**Kick-off: orchestral trumpet in C**

Our dealers keep losing professional and conservatoire players because we have no C trumpet. We want one with three piston valves, supplied with its mouthpiece. Plan for 1,000 a year.

**Playing**
- It plays at A = 440 Hz and tunes from 438 to 443 Hz. Open notes 2 to 8 lie within 25 cents of the harmonic series.
- Valves 1, 2 and 3 lower the pitch by two, one and three semitones. The player must be able to correct the sharp valve combinations while playing.
- Finger force on a valve is 1 to 3 N over the whole stroke, with the instrument held upright. A released valve is back up within 30 ms.

**Size and fit**
- No longer than 600 mm with the mouthpiece in, and no heavier than 1.25 kg.
- Players bring their own mouthpieces, so it must take the standard trumpet shank: 1:20 taper on the diameter, 9.7 mm at the tip, about 23.5 mm deep when seated.

**Loads and environment**
- 100 N of push on the mouthpiece, along its axis.
- 50 N wherever a hand supports the instrument or pulls its tuning slide, and 30 N wherever a finger moves a slide during play.
- Warm, wet breath inside and sweat outside, daily, for years. Condensed water must be let out in a few seconds between phrases, without taking anything off.
- The air path holds 0.07 bar, valves up or down.
- All slides come out by hand for cleaning, without tools.

**Cost**
- Works cost of no more than 900 dollars, finished and assembled. Skilled bench hours are our dearest item, so spend them where the player hears or feels them.

Processes and suppliers are open. Please come back with a layout, the main sizes and a frank list of what still needs proving.

The designer's answer:

**How much tube a C needs**

The harmonic series on C has a fundamental of 130.8 Hz. With sound at 346 m/s in warm breath, the effective length is 346 / (2 x 130.8) = 1.32 m. The mouthpiece cup and the bell act longer than they are, so the real tube is about 1.2 m.

One, two and three semitones add 5.9, 12.2 and 18.9% of 1.32 m: 79, 162 and 250 mm. The loops come out at 80, 158 and 251 mm. Used together they fall short. All three valves add 489 mm where six semitones need 548, so a slide must give 59 mm, or 29.5 mm of pull on two legs. That sizes the third slide.

**Folding it into 600 mm**

A straight tube is twice the length allowed. One half turn points the bell at the player. Two half turns point it forwards again and give 537 mm from mouthpiece to rim. Four would be shorter still, but add two bends with their joints and weight, and 600 mm doesn't ask for them.

The leadpipe runs forward to the main slide, which turns the air back into valve 3. It crosses valves 2 and 1, leaves to the rear and goes round a bow into the bell. Bell and leadpipe lie side by side, with their axes 46 mm apart.

**Three valves that return fast**

The casings have 17 mm bores with their axes 24 mm apart, and the stroke is 16 mm. Each piston is a thin stainless 304 shell, 16.97 mm outside and 16 mm inside, with three brazed liners. Stainless stands the wet and grinds to a close fit. The liners are 12 mm tube with a 0.4 mm wall, the largest that clear each other. Their 11.2 mm bore is a slight narrowing from the 11.7 mm of the slides, which I accept.

A spring under the piston is the alternative. Only 4.5 mm is left there with the valve down, while a spring of 10 active coils in 0.5 mm wire is about 6 mm long when solid. The casing would have to grow, and the spring would stand in water. So it sits above, in a slotted barrel, on an acetal guide whose single tooth fits one notch in the casing. The guide also stops the piston turning.

The spring's rate is 70,000 x 0.5^4 / (8 x 8^3 x 10) = 0.107 N/mm. Compressed by 15 mm at rest and 31 mm when pressed, it gives 1.60 and 3.31 N. The moving parts weigh about 36 g and help the finger by 0.35 N, which leaves 1.25 to 2.96 N. A mean of 2.1 N returns them over 16 mm in about 23 ms without friction. Light weight buys that speed, hence the thin shell and an aluminium stem.

A felt washer stops the upstroke and a rubber pad under the button stops the downstroke.

**Tight turns beside the casings**

The knuckles and valve crooks turn at radii of only 7.5 to 9.75 mm, with 13.7 mm outside diameter. Tube bent that tightly has to be filled, bent and balled out by hand. The cost target decides: eight knuckles and three valve crooks are investment-cast brass with 1 mm walls. They weigh more than thin tube, but save bench hours. One back knuckle serves in three places, and one crook serves the first and third slides.

The main crook has room for a 21.4 mm radius and is bent from 12.7 mm brass tube.

**Slides that hold and slides that move**

Brass inner tubes run in nickel silver outer tubes, with 0.05 mm of play on the diameter and grease to seal them. The first and third slides have finger rings. The third travels 45.5 mm to a stop screw, which is undone by hand to take the slide off.

The second slide is the awkward one. Its short loop leaves 11.7 mm of engagement, even with its tubes run right up to the casing's bore. I close its play to 0.03 mm.

**Bell and bow**

The bell is 0.5 mm brass, seamed from a flat pattern, spun, and rolled over a 1.6 mm wire at its 122 mm rim. A bell and tapered bow in one piece would avoid a joint, but needs long hand work. The bow is therefore a plain bent tube of 12 mm bore.

A butt weld in thin brass is a poor joint, since zinc boils at 907 °C, below brass's melting point. The bow instead has a 12.6 mm spigot, 3 mm long, silver-brazed into a 12.7 mm socket and buffed smooth. The lap has pi x 12.65 x 3 = 119 mm², so the whole 100 N shears it with 0.8 MPa and pulls the spigot's 0.3 mm wall with 9 MPa.

**Carrying the player's push**

At the leadpipe's small end the section is 14.6 mm², so 100 N gives 7 MPa. A short brace ties the pipe to the middle casing. If it takes the whole push 8.5 mm from its root, its 6 mm post sees 850 / 21.2 = 40 MPa. Two Z braces tie the bell to the receiver and to the main slide's upper tube. The little finger's hook is 6 x 3.2 mm; 50 N, 9.3 mm above its root, gives about 50 MPa.

**Letting the water out**

A sprung lever holds a cork on a nipple at the main crook's lower bend, over a 2.5 mm drain. One finger opens it.

**Making 1,000 a year**

Caps, buttons, ferrules, receiver and mouthpiece are turned from bar. Slide tubes are cut from drawn stock; the outer ones are honed and the inner ones polished. Braces, finger rings and hook are cast, with feet hollowed to lie on their tubes. The leadpipe is wrapped from sheet on a tapered mandrel, seamed and ground. The pearl button inlays are bought; felt, cork and rubber are cut from sheet. Silver plate covers the outer brass and nickel silver, with sliding faces and threads masked.

**Order of assembly**

1. Braze casings, spacers and knuckles in a jig; braze the liners into the pistons and the bow into the bell.
2. Soft-solder each slide in its fixture, then the fixed tubes, leadpipe, bell and braces to the block. Each brazed joint is made before the soft-soldered ones near it, as its heat would melt them.
3. Hone the casings, buff, mask and plate. Lap pistons and slides to their own bores.
4. Fit guides, springs, stems, caps and buttons, then the water key, slides and mouthpiece.

**Check against the brief**

- Pitch and tuning: to be tested. I estimate open notes 2 to 8 between 12 cents sharp and 20 flat, with the main slide 8 mm out. Pushing it in raises A to about 445 Hz; 11 mm out gives 438 Hz.
- Valve intervals: met by length, within 3%.
- Correction in play: met; 29.5 mm needed, 45.5 mm available.
- Finger force: to be tested. The 2.96 N holds for a shear modulus of 70 GPa; at 80 GPa it is 3.4 N and misses. Even at 70 GPa, friction has only 0.04 N left, so the spring needs a lower rate, and the return time a new sum.
- Return in 30 ms: 23 ms without friction; to be tested.
- Length: met, 537 mm.
- Mass: about 1.1 kg estimated; weigh the first one.
- Standard shank: met; the receiver tapers 1:20 and takes the 9.7 mm tip 23.5 mm deep.
- Loads: to be tested on the complete instrument, finger rings included. The pieces worked out above see no more than about 50 MPa. Still to work out: the rings, the tuning slide's brace and the soldered feet.
- 0.07 bar: to be tested. Fixed joints are soldered, but pistons and slides rely on oil and grease.
- Water release: not yet met. The key opens with one finger, but the draining time isn't proven. The three valve slides have no key and must come off to drain, so each needs one.
- Breath and sweat for years: not shown. The leadpipe and main crook are 30% zinc brass, which wet breath can eat from inside; a low-zinc brass has to be tried.
- Slides out by hand: met; all four pull straight off, the third once its knobbed stop screw is out.
- 1,000 a year: the processes suit it; capacity is not yet proven.
- 900 dollars: not costed; parts and bench hours must be priced before release. Cast knuckles, the plain bow and shared parts serve it.

Weak spots still open: at 0.07 bar the air pushes the second slide with 253 mm² x 0.007 = 1.8 N, and only grease holds it; its grip must be measured, and a catch added if it falls short. The piston's 0.03 mm of play leans on the oil film, and must be closed up if it leaks. The liners' tight bends will wrinkle unless they are bent filled and balled out. The leadpipe's long seam needs a leak test on the first pieces.

design.py (build123d, millimetres) builds the pieces and their assembly, and ends with product, the parts list, where each made piece names the folder of its shop programs. Its other words: bodies: what moves as one, the first standing still; joins: how the copies of a body hold; joints: a tree, each at 0 in the pose drawn; stops: copies that meet at the end of a range; springs: their two ends; order: each copy with the way it comes from, and how far; show: about six seconds of the product at work; stands: false if it is held, hung or bolted down; yearly: how many are made in a year; spec: the ratings, loads, sizes and flows of such a product. Part 1 of 2:

FILE: design.py
"""Trumpet in C with three piston valves, silver-plated."""
from math import atan2, cos, degrees, hypot, radians, sin, sqrt

from build123d import *


# Tubing
BORE, WALL = 11.7, 0.5
TUBE = BORE + 2 * WALL                      # inner slide tubes and main crook: drawn 1/2 inch tube
GAP = 0.05                                  # play in soldered sockets and greased slides
SLEEVE, SLEEVE_BORE = 13.5, TUBE + GAP      # outer slide tubes: drawn tube, honed before any spigot is soldered in
FERRULE_D = 13.7
KNUCKLE = BORE + 2                          # too tight for the bender, so cast with a 1 mm wall
SOCKET = 4.5                                # how far a knuckle or crook enters its sleeve
MOUTH_RING, ROOT_RING, RING_INSET = 2.5, 1.5, 0.2           # bead rings soldered on the outer tubes
FOOT = 1.2                                  # thickness of the diamond feet

# Valve block; heights are from the underside of the bottom caps
PITCH, CASING = 24, 19.5
CYLINDER, PISTON_PLAY, STROKE = 17, 0.03, 16
LEGS, FIRST_LEAN = 19.5, 20                 # leg centres of the valve slides; the first slide leans back
LOW, MID = 34.5, 42.5
HIGH, FIRST_HIGH = LOW + LEGS, LOW + LEGS * cos(radians(FIRST_LEAN))
SPACER_HEIGHTS = (17, 63)
CASING_FOOT, BALLUSTER_FOOT, CASING_TOP, BALLUSTER_TOP = 1.5, 74, 85, 119.5
BALLUSTER, BALLUSTER_BORE = 20.6, 18.4
FINE, TOP_THREAD, BOTTOM_THREAD, STEM_THREAD, SCREW = 0.5, 20, 19, 10, 3
RELIEF, TOP_THREAD_LONG, BOTTOM_THREAD_END = 1.5, 5.5, 5.6
PISTON, PISTON_BORE, PISTON_END = CYLINDER - PISTON_PLAY, 16, 16.6           # a thin shell
PISTON_FOOT, PISTON_TOP, BARREL_FOOT, BARREL_TOP = 23.5, 81.5, 77.5, 116
LINER, LINER_WALL = 12, 0.4                 # the largest tubes that clear each other in a piston
PLUG_HOLLOW, DISC_LAP, NOSE, NOSE_LONG, VENT = 14.5, 2.5, 15, 1.5, 3         # the nose finds the casing's bore
MARK, MARK_DEEP, DOT, DOT_DEEP = 0.4, 0.1, 1, 0.3           # one to three rings on a piston, as many dots behind its casing
BARREL, BARREL_FLANGE, SLOT, STEM_BOSS = 11.5, 0.8, 4, 4
GUIDE_HIGH, GUIDE_PLAY, NOTCH, NOTCH_DEEP = 2, 0.1, 2.5, 2  # one tooth in one notch sets the piston one way round
STEM_HOLE = 5.6                             # vents the room above the piston
SPRING, SPRING_WIRE, SPRING_COILS, SPRING_FREE = 8.5, 0.5, 10, 40
SPRING_FOOT, SPRING_TOP = CASING_TOP + GUIDE_HIGH, BARREL_TOP - STEM_BOSS
SPRING_PILOT, PILOT_LONG = SPRING - 2 * SPRING_WIRE - 0.4, 1.5               # centres the spring at both ends
STEM, COLLAR, FELT_THICK = 5, 14, 2
COLLAR_THICK = BALLUSTER_TOP - FELT_THICK - BARREL_TOP
PAD, PAD_HOLE, PAD_THICK, PAD_SEAT = 18, 9, 2, 121
BUTTON_SEAT = PAD_SEAT + PAD_THICK + STROKE
BUTTON_HIGH, PEARL, PEARL_THICK, PEARL_SEAT = 4.8, 13.5, 1.5, 3.5

# Ports as (degrees from +x, height): lower and higher through port, upper and lower slide port
BACK, FIRST_TURN = 30, 50
PORTS = {1: [(180 - BACK, LOW), (BACK, MID), (180 + FIRST_TURN, FIRST_HIGH), (270, LOW)],
         2: [(BACK, LOW), (180 - BACK, MID), (270, HIGH), (270, LOW)],
         3: [(180 - BACK, LOW), (270, MID), (BACK, HIGH), (BACK, LOW)]}
VALVE_X = {1: -PITCH, 2: 0, 3: PITCH}
# Liners as (from port, to port, how far above them at rest, bend radius, degrees that the bend dips)
LINERS = {"through": (0, 1, 0, 14, 15), "level": (0, 3, STROKE, 12.5, 0), "upper": (1, 2, STROKE, 19, 0)}
KNUCKLE_ROOT, KNUCKLE_R, KNUCKLE_REACH, INLET_R = 8.5, 7.5, 11.5, 9
KNUCKLE_PORT, SECOND_PORT = KNUCKLE + 0.1, SLEEVE + GAP     # the tubes pass through the casing's wall and are honed flush
BACK_Y = KNUCKLE_ROOT * sin(radians(BACK)) + KNUCKLE_R * (1 - cos(radians(BACK)))
FIRST_Y = -KNUCKLE_ROOT - KNUCKLE_R
FIRST_UPPER_Y = FIRST_Y + LEGS * sin(radians(FIRST_LEAN))

# Leadpipe and main slide
LEAD_Y, LEAD_Z = -20, 104.5
MOUTHPIECE, SHANK_TIP, SHANK_TAPER, SHANK_DEPTH = 87.3, 9.7, 1 / 20, 23.5    # standard trumpet shank, 1:20
THROAT, SHANK_GAP = 3.7, 2
BACKBORE = [(THROAT, 16), (6, 35), (7.6, 60), (8.8, MOUTHPIECE)]             # opens early, to lift the upper notes into tune
RECEIVER_X, RECEIVER_LONG, RECEIVER, RECEIVER_HEX, HEX_LONG = -153.5, 45, 12, 13, 8
LEAD_START, LEAD_END, VENTURI = RECEIVER_X + SHANK_DEPTH + SHANK_GAP, 26, 8.8
MAIN_JOINT, FERRULE, MAIN_LEG = 100.5, 9, 1
MAIN_R = 21.4                               # leaves the bender a straight to clamp
MAIN_CROOK_X, MAIN_LOWER_X, BRACE_X = MAIN_JOINT + FERRULE, PITCH + INLET_R, 104.2
MAIN_UPPER, MAIN_LOWER = MAIN_JOINT - LEAD_END, MAIN_JOINT - MAIN_LOWER_X
LEAD_LAP = MAIN_UPPER - MAIN_LOWER + SOCKET                                  # up to the end of the inner tube
LEAD_LONG = LEAD_END + LEAD_LAP - LEAD_START
BRACE_ROD, BRACE_HOLE, BRACE_SEAT, BRACE_SOCKET = 3.5, 3.6, 9, 15
BRACE_PLAY = 0.5                            # at each end of the rod, so that the fixture sets the legs and the brace follows
BRACE_LONG = LEAD_Z - MID - 2 * (BRACE_SEAT + BRACE_PLAY)

# Valve slides: lengths of outer tube and ferrule
FIRST_X, FIRST_OUTER = -PITCH - KNUCKLE_REACH, 34
SECOND_Y, SECOND_FERRULE, KNOB_HEX = -20.5, 4, 4.5
SECOND_ROOT, SECOND_SOCKET, SECOND_BORE = 5, 2, TUBE + 0.03  # short laps and a close fit leave its legs the most grip
SECOND_OUTER = -SECOND_Y - SECOND_ROOT
THIRD_X, THIRD_OUTER, THIRD_FERRULE = PITCH + KNUCKLE_REACH, 79, 18
FIRST_CROOK_X, THIRD_CROOK_X = FIRST_X - FIRST_OUTER - FERRULE, THIRD_X + THIRD_OUTER + THIRD_FERRULE
INNER = {"main": MAIN_LOWER + FERRULE - 2 * SOCKET - 0.5, "first": FIRST_OUTER + FERRULE - 2 * SOCKET - 0.5,
         "second": -SECOND_Y + SECOND_FERRULE - SECOND_SOCKET - CYLINDER / 2 - 0.3, "third": THIRD_OUTER + THIRD_FERRULE - 2 * SOCKET - 0.5}
FIRST_RING, FIRST_RING_X, THIRD_RING, THIRD_RING_X = 28, -50.5, 25.5, 69.5
RING_WIDE, HOOK_WIDE = 5, 6
LUG_X, LUG_LEAN, LUG_TIP, STOP_X, STOP_OFF, POST = 58.5, 35, 17.5, 107, 9.3, 6
THIRD_TRAVEL = STOP_X - LUG_X - SCREW

# Bell: inside diameters along x
BELL_Y, BELL, RIM_X, RIM_WIRE, RIM_SLOPE, RIM_CURL = 26, 122, 318, 1.6, 72, 285
BELL_X, BELL_BORE, BOW_BORE = -100, 12.3, 12                # the bender can't taper, so the bow is a tube, brazed in here and buffed smooth
BOW_D = BOW_BORE + 2 * WALL
BOW_LAP, BELL_SOCKET, BRAZE_GAP = 3, 12.7, 0.05             # a stepped lap within the walls, and its gap a side
BOW_SPIGOT, BELL_SOCKET_DEEP = BELL_SOCKET - 2 * BRAZE_GAP, BOW_LAP + 0.1    # the outer seam closes first
FLARE = [(BELL_BORE, BELL_X), (14.2, -56), (16.8, 37), (20.1, 118), (24.6, 190), (32.5, 244),
         (39.5, 268), (52, 290), (72, 305), (92, 313.5)]
RIM_R = BELL / 2 - WALL - RIM_WIRE / 2
BOW_X, TAIL_FERRULE, TAIL_HEX = -110.5, 10, 15
BOW_R = hypot(BELL_Y - BACK_Y, LEAD_Z - LOW) / 2
Z_ROD, TAIL_BRACE_X, SLIDE_BRACE_X, HOOK_X, HOOK_THICK, HOOK_TIP = 4.5, -56, 84, 60.5, 3.2, 5
BRACE_POSTS = {"leadpipe_brace": 6, "bell_brace": 6, "tail_brace": 4.5, "slide_brace": 4.5}

# Water key, measured from the centre of the main crook's lower bend: x along the nipple
KEY_ANGLE, NIPPLE, NIPPLE_END, KEY_FOOT, PIVOT = -54, 5, 31, 10.5, (30.5, 16.3)
DRAIN = 2.5
CORK, CORK_THICK, CORK_SQUEEZE = 8, 3, 0.3                                   # the nipple is bedded into the cork at fitting
CORK_FACE = NIPPLE_END - CORK_SQUEEZE
KEY_R, KEY_THICK, KEY_TURN, KEY_TAIL, KEY_TRAVEL = 3.9, 2.2, 53.5, 26, 14
EAR_IN, EAR_OUT, EAR_R, EAR_BOSS, SADDLE_FLOOR, HUB_FACE = 4.4, 5.9, 2.6, 8.7, 5.6, 0.4
PIVOT_PIN, PIVOT_HOLE, PIVOT_SCREW, PIVOT_RELIEF = 3, 3.1, 2.5, 1.2          # the screw locks on its shoulder against the far ear
SCREW_HEAD = EAR_OUT + 0.3
SCREW_SHOULDER, SCREW_TIP = -SCREW_HEAD - EAR_IN, 0.1 - SCREW_HEAD - EAR_BOSS
KEY_WIRE, KEY_COIL_R, KEY_COIL_PITCH, KEY_WRAP, KEY_LEGS = 1, 2.2, 1.05, 1243, (6, 7)
KEY_PRELOAD, PIVOT_PITCH, SCREW_SLOT, SCREW_SLOT_DEEP = 15, 0.45, 1, 0.8
PIVOT_R, PIVOT_ANGLE = hypot(*PIVOT), degrees(atan2(PIVOT[1], PIVOT[0]))


# Outlines of turned pieces: rows of (diameter, z), z rising; a third number is the radius of an arc, + if it bulges
def bead(d, crest, z0, z1):
    rise = (crest - d) / 2
    return [(d, z0), (d, z1, ((z1 - z0) ** 2 / 4 + rise ** 2) / (2 * rise))]


def plain(d, z0, z1):
    return [(d, z0), (d, z1)]


def shank(z):
    """Diameter of the mouthpiece's shank, z from its rim."""
    return SHANK_TIP + (MOUTHPIECE - z) * SHANK_TAPER


def leadpipe_d(x):
    return VENTURI + 2 * WALL + (BORE - VENTURI) * (x - LEAD_START) / LEAD_LONG


def ferrule(length):
    return [(FERRULE_D, 0), *bead(FERRULE_D, 14.2, 0.4, 1.9), (FERRULE_D, length)], plain(SLEEVE_BORE, 0, length)


def bead_ring(crest, length):
    return bead(14, crest, 0, length), plain(SLEEVE + GAP, 0, length)


BARREL_LAP = PISTON_TOP - BARREL_FOOT
CAP_TOP = PAD_SEAT - BALLUSTER_TOP + PAD_THICK - 0.4
BALLUSTER_LONG, BARREL_LONG, STEM_TOP = BALLUSTER_TOP - BALLUSTER_FOOT, BARREL_TOP - BARREL_FOOT, BUTTON_SEAT - BARREL_TOP
LEAD_SEAT = SHANK_DEPTH + SHANK_GAP
OUTLINES = {
    "mouthpiece": (
        [(21, 0), (26.8, 3, 3.2), (26.8, 8.5), (24.5, 9.8, 1.4), (19.2, 13, -3.5), (18.6, 18.5), (10.4, 24, 6.5), (9, 25.5, -2),
         *bead(9, 9.8, 28.2, 30), *bead(9, 11.2, 30.7, 34.1), *bead(9, 9.8, 34.8, 36.6), (9, 38), (10.8, 40.5, 4), (11, 44.5),
         (shank(45.5), 45.5), (SHANK_TIP, MOUTHPIECE)],
        [(20, 0), (16.5, 2, -2), (8, 8.6, 8), (THROAT, 12.5, -5), *BACKBORE]),
    "receiver": (
        [(13, 0), (15, 1), (15, HEX_LONG - 1), (RECEIVER, HEX_LONG + 0.5), *bead(RECEIVER, 12.8, RECEIVER_LONG - 2.2, RECEIVER_LONG - 0.2),
         (RECEIVER, RECEIVER_LONG)],
        [(shank(MOUTHPIECE - SHANK_DEPTH) - 0.02, 0), (SHANK_TIP - 0.07, SHANK_DEPTH + 1), (SHANK_TIP - 0.07, LEAD_SEAT - 0.5),
         (leadpipe_d(LEAD_START) + GAP, LEAD_SEAT), (leadpipe_d(RECEIVER_X + RECEIVER_LONG) + GAP, RECEIVER_LONG)]),
    "leadpipe": ([(leadpipe_d(LEAD_START), 0), (TUBE, LEAD_LONG)], [(VENTURI, 0), (BORE, LEAD_LONG)]),
    "casing": (
        [(BOTTOM_THREAD - 0.6, CASING_FOOT), *plain(BOTTOM_THREAD, CASING_FOOT + 0.3, 6.4), *plain(CASING, 6.7, BALLUSTER_FOOT),
         *plain(BALLUSTER_BORE - GAP, BALLUSTER_FOOT, CASING_TOP - 0.5), (BALLUSTER_BORE - 0.4, CASING_TOP)],      # the chamfer keeps braze off the guide's seat
        plain(CYLINDER, CASING_FOOT, CASING_TOP)),
    "balluster": (
        [(20.2, 0), *bead(20.2, 21.4, 0.2, 3.2), *bead(20.2, 21, 4.6, 6.4), (BALLUSTER, 16, 200), (BALLUSTER, 38.9),
         *plain(TOP_THREAD, 39.2, BALLUSTER_LONG - 0.3), (TOP_THREAD - 0.6, BALLUSTER_LONG)], plain(BALLUSTER_BORE, 0, BALLUSTER_LONG)),
    "top_cap": (
        [(21.4, -5), *bead(21.4, 21.9, -3.6, -2.1), *bead(21.4, 22.6, -1.6, 1.4), (19, CAP_TOP)],
        [*plain(TOP_THREAD, -5, -RELIEF), *plain(TOP_THREAD + 0.2, -RELIEF, 0), *plain(STEM_HOLE, 0, CAP_TOP)]),
    "bottom_cap": (
        [(19, 0), (20.6, 0.6), (20.6, 3.6, 2.2), (20.6, 5.5)],
        [*plain(3.5, 0, CASING_FOOT), *plain(BOTTOM_THREAD + 0.2, CASING_FOOT, CASING_FOOT + RELIEF), *plain(BOTTOM_THREAD, CASING_FOOT + RELIEF, 5.5)]),
    "piston": (
        [(PISTON_END, PISTON_FOOT), *plain(PISTON, PISTON_FOOT + 0.5, PISTON_TOP - 0.5), (PISTON_END, PISTON_TOP)],
        plain(PISTON_BORE, PISTON_FOOT, PISTON_TOP)),
    "end_disc": (
        [(NOSE, -NOSE_LONG), *plain(PISTON_END, -0.3, 0), *plain(PISTON_BORE - GAP, 0, DISC_LAP)],
        [*plain(VENT, -NOSE_LONG, -0.7), *plain(PLUG_HOLLOW, -0.7, DISC_LAP)]),
    "spring_barrel": (
        [*plain(PISTON_BORE - GAP, 0, BARREL_LAP), *plain(PISTON_END, BARREL_LAP, BARREL_LAP + BARREL_FLANGE),
         *plain(BARREL, BARREL_LAP + BARREL_FLANGE, BARREL_LONG)],
        [*plain(PLUG_HOLLOW, 0, BARREL_LAP - 0.5), *plain(STEM_THREAD - FINE, BARREL_LAP - 0.5, BARREL_LONG - STEM_BOSS - 1),
         *plain(STEM_THREAD, BARREL_LONG - STEM_BOSS - 1, BARREL_LONG)]),
    "valve_stem": (
        [(SPRING_PILOT - 0.6, -STEM_BOSS - PILOT_LONG), *plain(SPRING_PILOT, 0.3 - STEM_BOSS - PILOT_LONG, -STEM_BOSS),
         (STEM_THREAD - 0.6, -STEM_BOSS), *plain(STEM_THREAD, 0.3 - STEM_BOSS, -RELIEF), *plain(STEM_THREAD - 0.8, -RELIEF, 0),
         *plain(COLLAR, 0, COLLAR_THICK), *plain(STEM, COLLAR_THICK, STEM_TOP)],
        [*plain(0, -STEM_BOSS - PILOT_LONG, STEM_TOP - 9.75), *plain(2.5, STEM_TOP - 9, STEM_TOP - 6.5), *plain(SCREW, STEM_TOP - 6.5, STEM_TOP)]),
    "button": (
        [(SCREW - 0.6, -5.5), *plain(SCREW, -5.2, -RELIEF), *plain(SCREW - 0.7, -RELIEF, 0), *bead(16, 17.2, 0, 2.4), (14.8, BUTTON_HIGH, 4)],
        [*plain(0, -5.5, PEARL_SEAT), *plain(PEARL + GAP, PEARL_SEAT, BUTTON_HIGH)]),
    "spacer": ([(5.6, -2.8), *bead(5.6, 6.7, -2.4, -0.3), *bead(5.6, 6.7, 0.3, 2.4), (5.6, 2.8)], plain(0, -2.8, 2.8)),
    "mouth_ring": bead_ring(14.8, MOUTH_RING),
    "root_ring": bead_ring(14.4, ROOT_RING),
    **{f"{name}_inner_tube": ([*plain(TUBE, 0, length - 0.6), (TUBE - 0.4, length)], plain(BORE, 0, length)) for name, length in INNER.items()},
    "ferrule": ferrule(FERRULE),
    "second_ferrule": ferrule(SECOND_FERRULE),
    "third_ferrule": ferrule(THIRD_FERRULE),
    "tail_ferrule": (
        [(FERRULE_D, 0), *bead(FERRULE_D, 14.2, 0.4, 1.9), (FERRULE_D, 4), *plain(17.3, 5.8, TAIL_FERRULE - 0.8), (15, TAIL_FERRULE)],
        [*plain(SLEEVE_BORE, 0, SOCKET), *plain(BOW_D + GAP, SOCKET, TAIL_FERRULE)]),
    "pull_knob": ([*plain(4, -0.4, 1.2), (4.2, 2.9, -1), *plain(5.2, 3.4, 5), (4.2, 5.5)], plain(0, -0.4, 5.5)),
    "stop_lug": ([*plain(4, 6.3, 8.2), *plain(SCREW, 9, LUG_TIP - 0.4), (SCREW - 0.8, LUG_TIP)], plain(0, 6.3, LUG_TIP)),
    "stop_screw": (
        [(4, -15), (7.5, -13, 2.1), (4, -11, 2.1), (4, 0), *plain(SCREW - 0.7, 0, RELIEF), *plain(SCREW, RELIEF, 10.2), (SCREW - 0.6, 10.5)],
        plain(0, -15, 10.5)),
    "key_screw": (
        [(PIVOT_SCREW - 0.6, SCREW_TIP), *plain(PIVOT_SCREW, SCREW_TIP + 0.3, SCREW_SHOULDER - PIVOT_RELIEF),
         *plain(PIVOT_SCREW - 0.6, SCREW_SHOULDER - PIVOT_RELIEF, SCREW_SHOULDER), *plain(PIVOT_PIN, SCREW_SHOULDER, 0), *plain(5, 0, 0.8), (2.5, 1.8, 1.6)],
        plain(0, SCREW_TIP, 1.8)),
}


def turned(name):
    with BuildPart() as part:
        with BuildSketch(Plane.XZ):
            with BuildLine():
                outside, inside = OUTLINES[name]
                for rows in (outside, inside, [outside[0], inside[0][:2]], [outside[-1], inside[-1][:2]]):
                    for a, b in zip(rows, rows[1:]):
                        if len(b) == 3:
                            RadiusArc((a[0] / 2, a[1]), (b[0] / 2, b[1]), -b[2])
                        else:
                            Line((a[0] / 2, a[1]), (b[0] / 2, b[1]))
            make_face()
        revolve(axis=Axis.Z)
    return part.part


def polar(r, angle, z=0):
    return Vector(r * cos(radians(angle)), r * sin(radians(angle)), z)


def route(start, heading, *moves):
    """A centre line in the XY plane. A move is a straight length, or a bend (degrees to the left, radius)."""
    at, way = Vector(start), polar(1, heading)
    with BuildLine() as line:
        for move in moves:
            step = JernArc(at, way, move[1], move[0]) if isinstance(move, tuple) else Line(at, at + way * move)
            at, way = step @ 1, step % 1
    return line.wire()


def pipe(path, d, bore=0):
    with BuildPart() as part:
        with BuildSketch(Plane(path @ 0, x_dir=(0, 0, 1), z_dir=path % 0)):
            Circle(d / 2)
            if bore:
                Circle(bore / 2, mode=Mode.SUBTRACT)
        sweep(path=path)
    return part.part


def hexagon(flats, z0, z1):
    with BuildPart() as part:
        with BuildSketch(Plane.XY.offset(z0)):
            RegularPolygon(flats / 2, 6, major_radius=False)
        extrude(amount=z1 - z0)
    return part.part


def seat(d, length):
    """The tube along x that a foot lies on; d is its diameter at both ends of the length."""
    with BuildPart() as part:
        with BuildSketch():
            Polygon((-length / 2, 0), (length / 2, 0), (length / 2, d[1] / 2), (-length / 2, d[0] / 2), align=None)
        revolve(axis=Axis.X)
    return part.part


def diamond_foot(d, length, width):
    """A diamond wrapped on the +y side of a seat."""
    with BuildPart() as part:
        with BuildSketch(Plane.XZ):
            Polygon((-length / 2, -0.7), (0, -width / 2), (length / 2, -0.7), (length / 2, 0.7), (0, width / 2), (-length / 2, 0.7), align=None)
        extrude(amount=-20)
        add(seat((d[0] + 2 * FOOT, d[1] + 2 * FOOT), length), mode=Mode.INTERSECT)
    return part.part


def with_feet(body, feet):
    """A fitting with its feet, each (place, seat diameters, length, width), hollowed to lie on their tubes."""
    with BuildPart() as part:
        add(body)
        for place, d, length, width in feet:
            add(place * diamond_foot(d, length, width))
        for place, d, length, width in feet:
            add(place * tube_under(d, length), mode=Mode.SUBTRACT)
    return part.part


def tube_under(d, length, past=4):
    more = (d[1] - d[0]) * past / length
    return seat((d[0] - more, d[1] + more), length + 2 * past)


# Valves
def port_holes(valve):
    """A casing's ports as (degrees, height, diameter); the second slide's tubes enter theirs without a knuckle."""
    return [(angle, z, SECOND_PORT if valve == 2 and k > 1 else KNUCKLE_PORT) for k, (angle, z) in enumerate(PORTS[valve])]


def dots(valve):
    return [(90, 12 + 2.5 * k, DOT) for k in range(valve)]


def marks(valve):
    return [PISTON_FOOT + 1.2 + 2.5 * MARK * k for k in range(valve)]


def make_casing(valve):
    with BuildPart() as part:
        add(turned("casing"))
        for holes, deep in ((port_holes(valve), CASING / 2), (dots(valve), DOT_DEEP)):
            for angle, z, d in holes:
                with BuildSketch(Plane(polar(CASING / 2, angle, z), z_dir=polar(1, angle))):
                    Circle(d / 2)
                extrude(amount=-deep, mode=Mode.SUBTRACT)
        with Locations((0, 0, CASING_TOP - NOTCH_DEEP)):
            Box(CASING, NOTCH, CASING, align=(Align.MIN, Align.CENTER, Align.MIN), mode=Mode.SUBTRACT)
    return part.part

def liner_bend(valve, kind):
    """The plane of a liner's bend, from its centre with x to the middle of the arc; its radius; half its angle between the ports."""
    start, end, lift, radius, dip = LINERS[kind]
    a, b = (polar(CYLINDER / 2, angle, z + lift) for angle, z in (PORTS[valve][start], PORTS[valve][end]))
    middle, half = (a + b) / 2, (b - a) / 2
    inward = -Vector(middle.X, middle.Y).normalized()
    down = half.cross(inward).normalized()
    bulge = inward * cos(radians(dip)) + (down if down.Z < 0 else -down) * sin(radians(dip))
    rise = sqrt(radius ** 2 - half.length ** 2)
    return Plane(middle - bulge * rise, x_dir=bulge, z_dir=bulge.cross(half)), radius, degrees(atan2(half.length, rise))


LINER_PAST = 20                             # degrees that the bent tube runs on past each port before it is trimmed


def liner_tube(valve, kind, d, bore=0):
    plane, radius, half = liner_bend(valve, kind)
    half += LINER_PAST
    return plane * pipe(route(polar(radius, -half), 90 - half, (2 * half, radius)), d, bore)


def make_piston(valve):
    with BuildPart() as part:
        add(turned("piston"))
        for kind in LINERS:
            add(liner_tube(valve, kind, LINER + GAP), mode=Mode.SUBTRACT)
        for z in marks(valve):
            add(washer(CASING, PISTON - 2 * MARK_DEEP, MARK).moved(Pos(0, 0, z)), mode=Mode.SUBTRACT)
    return part.part


def make_liner(valve, kind):
    with BuildPart() as part:                       # brazed through the shell and ground flush with it
        add(liner_tube(valve, kind, LINER, LINER - 2 * LINER_WALL))
        Cylinder(PISTON / 2, 2 * PISTON_TOP, mode=Mode.INTERSECT)
    return part.part


def make_end_disc():
    return turned("end_disc")


def make_balluster():
    return turned("balluster")


def make_top_cap():
    with BuildPart() as part:
        add(turned("top_cap"))
        with BuildSketch(Plane.XY.offset(PAD_SEAT - BALLUSTER_TOP)):
            Circle(PAD / 2)
            Circle(PAD_HOLE / 2, mode=Mode.SUBTRACT)
        extrude(amount=PAD_THICK, mode=Mode.SUBTRACT)
    return part.part


def make_bottom_cap():
    return turned("bottom_cap")


def washer(d, hole, thick):
    with BuildPart() as part:
        with BuildSketch():
            Circle(d / 2)
            if hole:
                Circle(hole / 2, mode=Mode.SUBTRACT)
        extrude(amount=thick)
    return part.part


def make_cap_pad():
    return washer(PAD, PAD_HOLE, PAD_THICK)


def make_stem_felt():
    return washer(COLLAR, STEM, FELT_THICK)


def make_pearl():
    return washer(PEARL, 0, PEARL_THICK)


def make_valve_spring():
    return washer(SPRING, SPRING - 2 * SPRING_WIRE, SPRING_TOP - SPRING_FOOT)


SLOT_ENDS = (CASING_TOP - BARREL_FOOT - 0.5, SPRING_FOOT + STROKE - BARREL_FOOT + 0.5)


def make_spring_barrel():
    with BuildPart() as part:                       # slotted in line with the ports once it is soldered in
        add(turned("spring_barrel"))
        with BuildSketch(Plane.YZ):
            SlotCenterPoint((0, sum(SLOT_ENDS) / 2), (0, SLOT_ENDS[1]), SLOT)
        extrude(amount=BARREL, both=True, mode=Mode.SUBTRACT)
    return part.part


def make_valve_guide():
    with BuildPart() as part:                       # both ends lie on the casing's rim and are too wide for its notch
        with BuildSketch():
            Circle((BALLUSTER_BORE - 2 * GUIDE_PLAY) / 2)
            Rectangle(BALLUSTER_BORE, SLOT - GUIDE_PLAY, mode=Mode.INTERSECT)
        extrude(amount=GUIDE_HIGH)
        with BuildSketch():                         # tooth
            Circle((BALLUSTER_BORE - 2 * GUIDE_PLAY) / 2)
            with Locations((CYLINDER / 2, 0)):
                Rectangle(2, NOTCH - GUIDE_PLAY, mode=Mode.INTERSECT)
        extrude(amount=0.2 - NOTCH_DEEP)
        with BuildSketch(Plane.XY.offset(GUIDE_HIGH)):
            Circle(SPRING_PILOT / 2)
            Rectangle(SPRING, SLOT - GUIDE_PLAY, mode=Mode.INTERSECT)
        extrude(amount=0.8)
    return part.part


def make_valve_stem():
    return turned("valve_stem")


def make_button():
    return turned("button")


def make_spacer():
    with BuildPart() as part:
        add(turned("spacer"))
        with Locations((0, 0, -PITCH / 2), (0, 0, PITCH / 2)):
            Cylinder(CASING / 2, PITCH, rotation=(0, 90, 0), mode=Mode.SUBTRACT)
    return part.part


# Knuckles: the casing's axis is z; each leaves its port at an angle and ends along +x, y to the side of that axis
KNUCKLES = {"back": (BACK, KNUCKLE_R, BACK_Y, KNUCKLE_REACH), "inlet": (90, INLET_R, -LEAD_Y, INLET_R),
            "first_upper": (FIRST_TURN, KNUCKLE_R, -FIRST_UPPER_Y, KNUCKLE_REACH), "first_lower": (90, KNUCKLE_R, -FIRST_Y, KNUCKLE_REACH)}


def knuckle_route(kind, start=4.5, past=0):
    angle, radius, y, reach = KNUCKLES[kind]
    root = (y - radius * (1 - cos(radians(angle)))) / sin(radians(angle))
    straight = reach + past - root * cos(radians(angle)) - radius * sin(radians(angle))
    return route(polar(start, angle), angle, root - start, (-angle, radius), *[straight] * (straight > 0.01))


def make_knuckle(kind, spigot=TUBE, cope=CYLINDER):
    _, _, y, reach = KNUCKLES[kind]
    with BuildPart() as part:
        add(pipe(knuckle_route(kind), KNUCKLE))
        with BuildSketch(Plane.YZ.offset(reach)), Locations((y, 0)):
            Circle(spigot / 2)
        extrude(amount=SOCKET)
        add(pipe(knuckle_route(kind, 4, 2 * SOCKET), BORE), mode=Mode.SUBTRACT)
        Cylinder(cope / 2, 2 * KNUCKLE, rotation=(0, 0, 180), mode=Mode.SUBTRACT)
    return part.part


def link_route(start=4.5):
    radius = (PITCH / 2 - KNUCKLE_ROOT * cos(radians(BACK))) / sin(radians(BACK))
    return route(polar(start, BACK), BACK, KNUCKLE_ROOT - start, (-2 * BACK, radius), KNUCKLE_ROOT - start)


def make_link_knuckle(cope=CYLINDER):
    with BuildPart() as part:
        add(pipe(link_route(), KNUCKLE, BORE))
        with Locations((0, 0), (PITCH, 0)):
            Cylinder(cope / 2, 2 * KNUCKLE, rotation=(0, 0, 270), mode=Mode.SUBTRACT)
    return part.part


# Slides
def make_sleeve(name):
    return turned(name)


def make_outer_tube(length):
    return washer(SLEEVE, SLEEVE_BORE, length)


def make_second_outer_tube():
    with BuildPart() as part:
        add(washer(SLEEVE, SECOND_BORE, SECOND_OUTER))
        with Locations((0, 0, -SECOND_ROOT)):
            Cylinder(CYLINDER / 2, PITCH, rotation=(0, 90, 0), mode=Mode.SUBTRACT)
    return part.part


def make_inner_tube(slide):
    return turned(f"{slide}_inner_tube")


def make_valve_crook(lap=SOCKET, spigot=TUBE):
    with BuildPart() as part:
        add(pipe(route((0, 0), 0, (180, LEGS / 2)), KNUCKLE, BORE))
        with BuildSketch(Plane.YZ), Locations((0, 0), (LEGS, 0)):
            Circle(spigot / 2)
            Circle(BORE / 2, mode=Mode.SUBTRACT)
        extrude(amount=-lap)
    return part.part


MAIN_CROOK = (SOCKET + MAIN_LEG, (90, MAIN_R), LEAD_Z - MID - 2 * MAIN_R, (90, MAIN_R), SOCKET + MAIN_LEG)


def make_main_crook():
    with BuildPart() as part:
        add(pipe(route((-SOCKET, 0), 0, *MAIN_CROOK), TUBE, BORE))
        with BuildSketch(Plane(Vector(MAIN_LEG, MAIN_R) + polar(MAIN_R, KEY_ANGLE), z_dir=polar(1, KEY_ANGLE))):
            Circle(DRAIN / 2)
        extrude(amount=TUBE, mode=Mode.SUBTRACT)
    return part.part


def make_brace_rod():
    return washer(BRACE_ROD, 0, BRACE_LONG)


def make_brace_socket(hole=BRACE_HOLE):
    with BuildPart() as part:
        with BuildSketch():
            Polygon((0, 5), (2.9, 5), (2.9, BRACE_SOCKET - 0.6), (2.3, BRACE_SOCKET), (0, BRACE_SOCKET), align=None)
        revolve(axis=Axis.Y)
        with BuildSketch(Plane.XZ.offset(-BRACE_SEAT)):
            Circle(hole / 2)
        extrude(amount=-BRACE_SOCKET, mode=Mode.SUBTRACT)
    return with_feet(part.part, FEET["brace_socket"])


def make_ring(name, d):
    with BuildPart() as part:
        with BuildSketch(Plane.XZ), Locations((d / 2 - 1, 0)):
            RectangleRounded(2, RING_WIDE, 0.7)
        revolve(axis=Axis.Z)
    return with_feet(Pos(0, SLEEVE / 2 + d / 2 + 0.2) * part.part, FEET[name])


def make_pull_knob():
    with BuildPart() as part:
        add(turned("pull_knob"))
        add(hexagon(KNOB_HEX, -1, 6), mode=Mode.INTERSECT)
        with Locations((0, 0, -KNUCKLE / 2)):
            Cylinder(KNUCKLE / 2, PITCH, rotation=(0, 90, 0), mode=Mode.SUBTRACT)
    return part.part


def make_stop_lug():
    with BuildPart() as part:
        add(turned("stop_lug"))
        Cylinder(SLEEVE / 2, PITCH, rotation=(0, 90, 0), mode=Mode.SUBTRACT)
    return part.part


def make_stop_post():
    with BuildPart() as part:
        with Locations((0, STOP_OFF)):
            Cylinder(POST / 2, POST)
            Hole(SCREW / 2)
    return with_feet(part.part, FEET["stop_post"])


def make_stop_screw():
    return turned("stop_screw")


# Mouthpiece, leadpipe and bell
def make_mouthpiece():
    return turned("mouthpiece")


def make_receiver():
    with BuildPart() as part:
        add(turned("receiver"))
        add(hexagon(RECEIVER_HEX, -1, RECEIVER_LONG + 1), mode=Mode.INTERSECT)
    return part.part


def make_tail_ferrule():
    with BuildPart() as part:
        add(turned("tail_ferrule"))
        add(hexagon(TAIL_HEX, -1, TAIL_FERRULE + 1), mode=Mode.INTERSECT)
    return part.part


def make_leadpipe():
    return turned("leadpipe")                       # a smooth taper of even wall, formed on a mandrel


def flare(out=0):
    """The bell's profile as (r, z), from the bow to the rim wire, at a distance out from the inside."""
    lip = Vector(RIM_R, RIM_X) + polar(RIM_WIRE / 2 + WALL, 180 - RIM_SLOPE)
    ways = (polar(1, 89), polar(1, 90 - RIM_SLOPE))
    curve = Edge.make_spline([*(Vector(d / 2, x) for d, x in FLARE), lip], tangents=ways)
    if not out:
        return curve
    return Edge.make_spline([curve @ (k / 60) + (curve % (k / 60)).rotate(Axis.Z, -90) * out for k in range(61)], tangents=ways)


def bell_d(x):
    """Outside diameter of the bell."""
    return 2 * flare(WALL).intersect(Axis((0, x, 0), (1, 0, 0))).vertex().X


def make_bell(lip=0):
    """Seamed from a flat pattern, hammered and spun. With lip: before that much rim is rolled over the wire."""
    inside, outside = flare(), flare(WALL)
    with BuildPart() as part:
        with BuildSketch(Plane.XZ):
            with BuildLine():
                add([inside, outside])
                Line(inside @ 0, outside @ 0)
                if lip:
                    Polyline(inside @ 1, inside @ 1 + (inside % 1) * lip, outside @ 1 + (inside % 1) * lip, outside @ 1)
                else:
                    rolls = [CenterArc((RIM_R, RIM_X), RIM_WIRE / 2 + t, 180 - RIM_SLOPE, -RIM_CURL) for t in (0, WALL)]
                    Line(*(Vector(RIM_R, RIM_X) + polar(RIM_WIRE / 2 + t, 180 - RIM_SLOPE - RIM_CURL) for t in (0, WALL)))
            make_face()
        revolve(axis=Axis.Z)
        with BuildSketch(Plane.XY.offset(BELL_X)):              # socket for the bow
            Circle(BELL_SOCKET / 2)
        extrude(amount=BELL_SOCKET_DEEP, both=True, mode=Mode.SUBTRACT)
    return part.part


RIM_HOOP = 359.5


def make_rim_wire():
    with BuildPart() as part:
        with BuildSketch(Plane.XZ), Locations((RIM_R, 0)):
            Circle(RIM_WIRE / 2)
        revolve(axis=Axis.Z, revolution_arc=RIM_HOOP)
    return part.part


BOW = (FIRST_X - SOCKET - BOW_X, (180, BOW_R), BELL_X + BOW_LAP - BOW_X)


def make_bell_bow():
    path = route((0, 0), 0, *BOW)
    with BuildPart() as part:
        add(pipe(path, BOW_D, BOW_BORE))
        with BuildSketch(Plane(path @ 1, z_dir=path % 1)):      # spigot for the bell
            Circle(BOW_D)
            Circle(BOW_SPIGOT / 2, mode=Mode.SUBTRACT)
        extrude(amount=-BOW_LAP, mode=Mode.SUBTRACT)
    return part.part


# Braces and hook: the first foot's tube lies along x, or along z if it is a casing, and the brace points to +y
def foot_on(diameter, x, length, width, place=Pos()):
    return place, (diameter(x - length / 2), diameter(x + length / 2)), length, width


def even(d):
    return lambda x: d


def facing(x, y):
    return Pos(x, y) * Rot(180, 0, 0)


SPAN = BELL_Y - LEAD_Y
SLIDE_SPAN = hypot(BACK_Y - LEAD_Y, MID - LOW)
Z_BRACES = {"front": (73, 127), "rear": (-126, -75)}            # x of the feet on the leadpipe side and on the bell
UPRIGHT = Pos(0, 0, -3) * Rot(0, 90, 0)
FEET = {
    "front": [foot_on(even(SLEEVE), 0, 28, 9), foot_on(bell_d, Z_BRACES["front"][1], 40, 14, facing(Z_BRACES["front"][1] - Z_BRACES["front"][0], SPAN))],
    "rear": [foot_on(even(RECEIVER), 0, 28, 9), foot_on(bell_d, Z_BRACES["rear"][1], 37, 12, facing(Z_BRACES["rear"][1] - Z_BRACES["rear"][0], SPAN))],
    "leadpipe_brace": [foot_on(even(BALLUSTER), 0, 22, 14, UPRIGHT), foot_on(lambda x: leadpipe_d(-x), 0, 18, 8, facing(0, -LEAD_Y))],
    "bell_brace": [foot_on(even(BALLUSTER), 0, 22, 14, UPRIGHT), foot_on(bell_d, 0, 18, 10, facing(0, BELL_Y))],
    "tail_brace": [foot_on(even(SLEEVE), 0, 15, 8), foot_on(even(BOW_D), 0, 15, 8, facing(0, BACK_Y - FIRST_Y))],
    "slide_brace": [foot_on(even(SLEEVE), 0, 15, 8), foot_on(even(SLEEVE), 0, 15, 8, facing(0, SLIDE_SPAN))],
    "brace_socket": [foot_on(even(FERRULE_D), 0, 6, 12)],
    "stop_post": [foot_on(even(SLEEVE), 0, 9, 7)],
    "third_ring": [foot_on(even(SLEEVE), 0, 22, 9)],
    "first_ring": [foot_on(even(SLEEVE), 0, 18, 9, Pos(-6, 0))],
    "finger_hook": [foot_on(even(SLEEVE), 0, 30, 8.5)],
}


def make_short_brace(name):
    (_, near, _, _), (place, far, _, _) = FEET[name]
    with BuildPart() as part:
        with BuildSketch(Plane.XZ.offset(-near[0] / 2 + 1)):
            Circle(BRACE_POSTS[name] / 2)
        extrude(amount=-(place.position.Y - near[0] / 2 - far[0] / 2 + 2))
    return with_feet(part.part, FEET[name])


def make_z_brace(name):
    (_, near, near_long, _), (place, far, far_long, _) = FEET[name]
    x, y0, y1 = place.position.X, near[0] / 2, SPAN - far[0] / 2
    with BuildLine() as line:
        FilletPolyline((-near_long / 4, y0 - 1.4), (near_long / 2 - 1, y0 + 2), (x - far_long / 2, y1 - 1.6),
                       (x + far_long / 3, SPAN - far[1] / 2 + 1.4), radius=5)
    return with_feet(pipe(line.wire(), Z_ROD), FEET[name])


def make_finger_hook():
    path = route((9, SLEEVE / 2 - 1), 168, 16, (-136, 9.5), 7)
    neck = Plane(path @ 1, x_dir=(0, 0, 1), z_dir=path % 1)
    bulb = neck.offset(8.4)
    with BuildPart() as part:
        with BuildSketch(Plane(path @ 0, x_dir=(0, 0, 1), z_dir=path % 0)):
            RectangleRounded(HOOK_WIDE, HOOK_THICK, 1.2)
        sweep(path=path)
        for plane, thick in ((neck, HOOK_THICK), (bulb, HOOK_TIP)):
            with BuildSketch(plane):
                RectangleRounded(HOOK_WIDE, thick, 1.2)
        loft(ruled=True)
        with BuildSketch(bulb):
            RectangleRounded(HOOK_WIDE, HOOK_TIP, 1.2)
            split(bisect_by=Plane.XZ)
        revolve(axis=Axis(bulb.origin, (0, 0, 1)))
    return with_feet(part.part, FEET["finger_hook"])


# Water key
def crook_under(r, d):
    """The main crook's bend, seen from r outside its centre."""
    return pipe(route(polar(MAIN_R, -25) - Vector(r, 0), 65, (50, MAIN_R)), d)


def crook_foot(r, length, width):
    """A diamond wrapped on that bend."""
    with BuildPart() as part:
        with BuildSketch(Plane.YZ):
            Polygon((-length / 2, -0.7), (0, -width / 2), (length / 2, -0.7), (length / 2, 0.7), (0, width / 2), (-length / 2, 0.7), align=None)
        extrude(amount=MAIN_R + 1 - r)
        add(crook_under(r, TUBE + 2 * FOOT), mode=Mode.INTERSECT)
    return part.part


def make_nipple(hole=DRAIN):
    with BuildPart() as part:
        add(crook_foot(NIPPLE_END, KEY_FOOT, KEY_FOOT))
        with BuildSketch(Plane.YZ):
            Circle(NIPPLE / 2)
        extrude(amount=MAIN_R - NIPPLE_END)
        add(crook_under(NIPPLE_END, TUBE), mode=Mode.SUBTRACT)
        if hole:
            Cylinder(hole / 2, TUBE, rotation=(0, 90, 0), mode=Mode.SUBTRACT)
    return part.part


def make_cork():
    return washer(CORK, 0, CORK_THICK)


def make_key_saddle(holes=True):
    with BuildPart() as part:
        add(crook_foot(PIVOT_R, 16, KEY_FOOT))
        with BuildSketch():
            with BuildLine():
                Polyline((0, EAR_R), (-SADDLE_FLOOR, 4.5), (-9.2, 4.5), (-9.2, -3.5), (-SADDLE_FLOOR, -3.5), (0, -EAR_R))
                ThreePointArc((0, -EAR_R), (EAR_R, 0), (0, EAR_R))
            make_face()
        extrude(amount=EAR_OUT, both=True)
        with BuildSketch():                         # boss for the thread
            Circle(EAR_R - 0.1)
        extrude(amount=-EAR_BOSS)
        with Locations((-SADDLE_FLOOR, 0)):
            Box(12, 20, 2 * EAR_IN, align=(Align.MIN, Align.CENTER, Align.CENTER), mode=Mode.SUBTRACT)
        add(crook_under(PIVOT_R, TUBE), mode=Mode.SUBTRACT)
        if holes:
            Cylinder(PIVOT_SCREW / 2, 3 * EAR_BOSS, mode=Mode.SUBTRACT)
            Cylinder(PIVOT_HOLE / 2, 2 * EAR_OUT, align=(Align.CENTER, Align.CENTER, Align.MIN), mode=Mode.SUBTRACT)
    return part.part


CORK_FLOOR = Plane((CORK_FACE + CORK_THICK - PIVOT[0], -PIVOT[1], 0), x_dir=(0, 1, 0), z_dir=(1, 0, 0))


def make_key_lever(holes=True):
    path = route((KEY_R, -PIVOT[1]), 90, PIVOT[1], (KEY_TURN, KEY_R), KEY_TAIL - 7)
    with BuildPart() as part:
        with BuildSketch(Plane(path @ 0, x_dir=(0, 0, 1), z_dir=path % 0)):
            RectangleRounded(4, KEY_THICK, 0.7)
        sweep(path=path)
        with BuildSketch(Plane(path @ 1, x_dir=path % 1, z_dir=(path % 1).rotate(Axis.Z, 90))):      # finger plate
            Ellipse(7, 4)
        extrude(amount=KEY_THICK / 2, both=True)
        with BuildSketch(CORK_FLOOR.offset(-2)):                # cup
            Circle(CORK / 2 + 1)
        extrude(amount=3.4)
        with BuildSketch(CORK_FLOOR):
            Circle(CORK / 2 + GAP)
        extrude(amount=-CORK_THICK, mode=Mode.SUBTRACT)
        with BuildSketch(Plane.XY.offset(HUB_FACE)):            # hub
            Circle(KEY_R - 0.6)
            if holes:
                Circle(PIVOT_HOLE / 2, mode=Mode.SUBTRACT)
        extrude(amount=EAR_IN - 0.1 - HUB_FACE)
    return part.part


KEY_SPRING_START = 220


def key_spring_route():
    return Pos(0, 0, KEY_WIRE / 2 + 0.1 - EAR_IN) * Rot(0, 0, KEY_SPRING_START) * Edge.make_helix(KEY_COIL_PITCH, KEY_COIL_PITCH * KEY_WRAP / 360, KEY_COIL_R)


def make_key_spring():
    coil = key_spring_route()
    with BuildPart() as part:                       # coil drawn as a plain ring
        with BuildSketch(Plane.XY.offset((coil @ 0).Z - KEY_WIRE / 2)):
            Circle(KEY_COIL_R + KEY_WIRE / 2 + 0.01)
            Circle(KEY_COIL_R - KEY_WIRE / 2 - 0.01, mode=Mode.SUBTRACT)
        extrude(amount=(coil @ 1).Z - (coil @ 0).Z + KEY_WIRE + 0.02)
        for at, angle, length in ((coil @ 0, KEY_SPRING_START - 90, KEY_LEGS[0]), (coil @ 1, KEY_SPRING_START + KEY_WRAP + 90, KEY_LEGS[1])):
            with BuildSketch(Plane(at + Vector(0, 0, 0.01), z_dir=polar(1, angle))):
                Circle(KEY_WIRE / 2)
            extrude(amount=length)
    return part.part


def make_key_screw():
    with BuildPart() as part:
        add(turned("key_screw"))
        with Locations((0, 0, 1.8)):
            Box(6, SCREW_SLOT, 2 * SCREW_SLOT_DEEP, mode=Mode.SUBTRACT)
    return part.part


# Places
X, Y, Z = Vector(1, 0, 0), Vector(0, 1, 0), Vector(0, 0, 1)


def along(x, y, z, way):
    """Stands a turned piece at a point with its axis along way."""
    return Plane((x, y, z), x_dir=Z, z_dir=way).location


def lying(x, y, z, forward, side):
    """Lays a flat-drawn piece at a point with its x along forward and its y toward side."""
    return Plane((x, y, z), x_dir=forward, z_dir=forward.cross(side)).location


def on_valves(z):
    return [Pos(x, 0, z) for x in VALVE_X.values()]

def in_piston(valve, kind):
    """Moves a liner of the second piston into another."""
    return Pos(VALVE_X[valve], 0) * liner_bend(valve, kind)[0].location * liner_bend(2, kind)[0].location.inverse()


FIRST_UP = Vector(0, FIRST_UPPER_Y - FIRST_Y, FIRST_HIGH - LOW).normalized()
KEY = Plane((MAIN_CROOK_X + MAIN_LEG, LEAD_Y, MID + MAIN_R), x_dir=polar(1, KEY_ANGLE).rotate(Axis.X, 90), z_dir=-Y).location
KEY_PIVOT = KEY * Pos(*PIVOT)
KEY_SADDLE = KEY_PIVOT * Rot(0, 0, PIVOT_ANGLE)
MOUTHPIECE_X = RECEIVER_X + SHANK_DEPTH - MOUTHPIECE
SECOND_CROOK_Y = SECOND_Y - SECOND_FERRULE
OUTER = {       # the outer slide tubes: root, way to the mouth, length
    "Main upper tube-1": ((LEAD_END, LEAD_Y, LEAD_Z), X, MAIN_UPPER),
    "Main lower tube-1": ((MAIN_LOWER_X, LEAD_Y, MID), X, MAIN_LOWER),
    "First outer tube-1": ((FIRST_X, FIRST_Y, LOW), -X, FIRST_OUTER),
    "First outer tube-2": ((FIRST_CROOK_X, FIRST_UPPER_Y, FIRST_HIGH), X, FIRST_OUTER),
    "Third outer tube-1": ((THIRD_X, BACK_Y, LOW), X, THIRD_OUTER),
    "Third outer tube-2": ((THIRD_CROOK_X, BACK_Y, HIGH), -X, THIRD_OUTER),
    "Second outer tube-1": ((0, -SECOND_ROOT, LOW), -Y, SECOND_OUTER),
    "Second outer tube-2": ((0, -SECOND_ROOT, HIGH), -Y, SECOND_OUTER),
}
ROOT_RINGED = [tube for tube in OUTER if not tube.startswith("Second")]


def on_tube(tube, z=0):
    root, way, _ = OUTER[tube]
    return along(*root, way) * Pos(0, 0, z)


if __name__ == "__main__":
    back_knuckle, link, spacer, crook = make_knuckle("back"), make_link_knuckle(), make_spacer(), make_valve_crook()
    short_ferrule, knob, socket = make_sleeve("ferrule"), make_pull_knob(), make_brace_socket()
    first_outer, third_outer = make_outer_tube(FIRST_OUTER), make_outer_tube(THIRD_OUTER)
    third_ferrule, first_inner, third_inner = make_sleeve("third_ferrule"), make_inner_tube("first"), make_inner_tube("third")
    assembly = Compound(children=[
        Pos(VALVE_X[1], 0) * make_casing(1),  # First casing-1
        Pos(VALVE_X[2], 0) * make_casing(2),  # Second casing-1
        Pos(VALVE_X[3], 0) * make_casing(3),  # Third casing-1
        *[p * make_balluster() for p in on_valves(BALLUSTER_FOOT)],  # Balluster
        *[along(x, 0, z, X) * spacer for x in (-PITCH / 2, PITCH / 2) for z in SPACER_HEIGHTS],  # Spacer
        *[Pos(x, 0, z) * link for x, z in ((-PITCH, MID), (0, LOW))],  # Link knuckle
        *[lying(x, 0, z, way, Y) * back_knuckle for x, z, way in ((-PITCH, LOW, -X), (PITCH, LOW, X), (PITCH, HIGH, X))],  # Back knuckle
        lying(PITCH, 0, MID, X, -Y) * make_knuckle("inlet"),  # Inlet knuckle-1
        lying(-PITCH, 0, FIRST_HIGH, -X, -Y) * make_knuckle("first_upper"),  # First upper knuckle-1
        lying(-PITCH, 0, LOW, -X, -Y) * make_knuckle("first_lower"),  # First lower knuckle-1
        *[p * make_top_cap() for p in on_valves(BALLUSTER_TOP)],  # Top cap
        *[p * make_cap_pad() for p in on_valves(PAD_SEAT)],  # Cap pad
        *[p * make_bottom_cap() for p in on_valves(0)],  # Bottom cap
        Pos(VALVE_X[1], 0) * make_piston(1),  # First piston-1
        Pos(VALVE_X[2], 0) * make_piston(2),  # Second piston-1
        Pos(VALVE_X[3], 0) * make_piston(3),  # Third piston-1
        Pos(VALVE_X[1], 0) * make_liner(1, "through"),  # First through liner-1
        Pos(VALVE_X[1], 0) * make_liner(1, "upper"),  # First upper liner-1
        *[in_piston(i, "through") * make_liner(2, "through") for i in (2, 3)],  # Through liner
        *[in_piston(i, "upper") * make_liner(2, "upper") for i in (2, 3)],  # Upper liner
        *[in_piston(i, "level") * make_liner(2, "level") for i in VALVE_X],  # Level liner
        *[p * make_end_disc() for p in on_valves(PISTON_FOOT)],  # End disc
        *[p * make_spring_barrel() for p in on_valves(BARREL_FOOT)],  # Spring barrel
        *[p * make_valve_guide() for p in on_valves(CASING_TOP)],  # Valve guide
        *[p * make_valve_spring() for p in on_valves(SPRING_FOOT)],  # Valve spring
        *[p * make_valve_stem() for p in on_valves(BARREL_TOP)],  # Valve stem
        *[p * make_stem_felt() for p in on_valves(BARREL_TOP + COLLAR_THICK)],  # Stem felt
        *[p * make_button() for p in on_valves(BUTTON_SEAT)],  # Button
        *[p * make_pearl() for p in on_valves(BUTTON_SEAT + PEARL_SEAT)],  # Pearl
        along(MOUTHPIECE_X, LEAD_Y, LEAD_Z, X) * make_mouthpiece(),  # Mouthpiece-1
        along(RECEIVER_X, LEAD_Y, LEAD_Z, X) * make_receiver(),  # Receiver-1
        along(LEAD_START, LEAD_Y, LEAD_Z, X) * make_leadpipe(),  # Leadpipe-1
        on_tube("Main upper tube-1") * make_outer_tube(MAIN_UPPER),  # Main upper tube-1
        on_tube("Main lower tube-1") * make_outer_tube(MAIN_LOWER),  # Main lower tube-1
        *[on_tube(tube, RING_INSET) * make_sleeve("root_ring") for tube in ROOT_RINGED],  # Root ring
        *[on_tube(tube, OUTER[tube][2] - RING_INSET - MOUTH_RING) * make_sleeve("mouth_ring") for tube in OUTER],  # Mouth ring
        lying(HOOK_X, LEAD_Y, LEAD_Z, X, Z) * make_finger_hook(),  # Finger hook-1
        along(FIRST_X, BACK_Y, LOW, -X) * make_tail_ferrule(),  # Tail ferrule-1
        lying(FIRST_X - SOCKET, BACK_Y, LOW, -X, Vector(0, BELL_Y - BACK_Y, LEAD_Z - LOW)) * make_bell_bow(),  # Bell bow-1
        along(0, BELL_Y, LEAD_Z, X) * make_bell(),  # Bell-1
        along(RIM_X, BELL_Y, LEAD_Z, X) * make_rim_wire(),  # Rim wire-1
        Pos(Z_BRACES["front"][0], LEAD_Y, LEAD_Z) * make_z_brace("front"),  # Front brace-1
        Pos(Z_BRACES["rear"][0], LEAD_Y, LEAD_Z) * make_z_brace("rear"),  # Rear brace-1
        lying(0, 0, LEAD_Z, -X, -Y) * make_short_brace("leadpipe_brace"),  # Leadpipe brace-1
        Pos(0, 0, LEAD_Z) * make_short_brace("bell_brace"),  # Bell brace-1
        Pos(TAIL_BRACE_X, FIRST_Y, LOW) * make_short_brace("tail_brace"),  # Tail brace-1
        lying(SLIDE_BRACE_X, LEAD_Y, MID, X, Vector(0, BACK_Y - LEAD_Y, LOW - MID)) * make_short_brace("slide_brace"),  # Slide brace-1
        lying(MAIN_CROOK_X, LEAD_Y, MID, X, Z) * make_main_crook(),  # Main crook-1
        *[along(MAIN_CROOK_X, LEAD_Y, z, -X) * short_ferrule for z in (MID, LEAD_Z)],  # Ferrule
        *[along(MAIN_CROOK_X - SOCKET, LEAD_Y, z, -X) * make_inner_tube("main") for z in (MID, LEAD_Z)],  # Main inner tube
        *[lying(BRACE_X, LEAD_Y, z, X, way) * socket for z, way in ((MID, Z), (LEAD_Z, -Z))],  # Brace socket
        Pos(BRACE_X, LEAD_Y, MID + BRACE_SEAT + BRACE_PLAY) * make_brace_rod(),  # Brace rod-1
        KEY * Pos(NIPPLE_END, 0) * make_nipple(),  # Nipple-1
        KEY * Pos(CORK_FACE, 0) * Rot(0, 90, 0) * make_cork(),  # Cork-1
        KEY_SADDLE * make_key_saddle(),  # Key saddle-1
        KEY_SADDLE * make_key_spring(),  # Key spring-1
        KEY_PIVOT * make_key_lever(),  # Key lever-1
        KEY_PIVOT * Pos(0, 0, SCREW_HEAD) * make_key_screw(),  # Key screw-1
        lying(FIRST_CROOK_X, FIRST_Y, LOW, -X, FIRST_UP) * crook,  # Valve crook-1
        on_tube("First outer tube-1") * first_outer,  # First outer tube-1
        on_tube("First outer tube-2") * first_outer,  # First outer tube-2
        along(FIRST_CROOK_X, FIRST_Y, LOW, X) * short_ferrule,  # Ferrule-3
        along(FIRST_X, FIRST_UPPER_Y, FIRST_HIGH, -X) * short_ferrule,  # Ferrule-4
        along(FIRST_CROOK_X + SOCKET, FIRST_Y, LOW, X) * first_inner,  # First inner tube-1
        along(FIRST_X - SOCKET, FIRST_UPPER_Y, FIRST_HIGH, -X) * first_inner,  # First inner tube-2
        lying(FIRST_RING_X, FIRST_UPPER_Y, FIRST_HIGH, X, FIRST_UP) * make_ring("first_ring", FIRST_RING),  # First ring-1
        lying(FIRST_CROOK_X, FIRST_Y, LOW, -X, FIRST_UP) * Pos(LEGS / 2, LEGS / 2, -KNUCKLE / 2) * Rot(180, 0, 90) * knob,  # Pull knob-1
        lying(0, SECOND_CROOK_Y, LOW, -Y, Z) * make_valve_crook(SECOND_SOCKET),  # Second crook-1
        *[on_tube(f"Second outer tube-{k}") * make_second_outer_tube() for k in (1, 2)],  # Second outer tube
        *[along(0, SECOND_CROOK_Y, z, Y) * make_sleeve("second_ferrule") for z in (LOW, HIGH)],  # Second ferrule
        *[along(0, SECOND_CROOK_Y + SECOND_SOCKET, z, Y) * make_inner_tube("second") for z in (LOW, HIGH)],  # Second inner tube
        along(KNUCKLE / 2, SECOND_CROOK_Y - LEGS / 2, LOW + LEGS / 2, X) * knob,  # Pull knob-2
        lying(THIRD_CROOK_X, BACK_Y, LOW, X, Z) * crook,  # Valve crook-2
        on_tube("Third outer tube-1") * third_outer,  # Third outer tube-1
        on_tube("Third outer tube-2") * third_outer,  # Third outer tube-2
        along(THIRD_CROOK_X, BACK_Y, LOW, -X) * third_ferrule,  # Third ferrule-1
        along(THIRD_X, BACK_Y, HIGH, X) * third_ferrule,  # Third ferrule-2
        along(THIRD_CROOK_X - SOCKET, BACK_Y, LOW, -X) * third_inner,  # Third inner tube-1
        along(THIRD_X + SOCKET, BACK_Y, HIGH, X) * third_inner,  # Third inner tube-2
        lying(THIRD_RING_X, BACK_Y, HIGH, X, Z) * make_ring("third_ring", THIRD_RING),  # Third ring-1
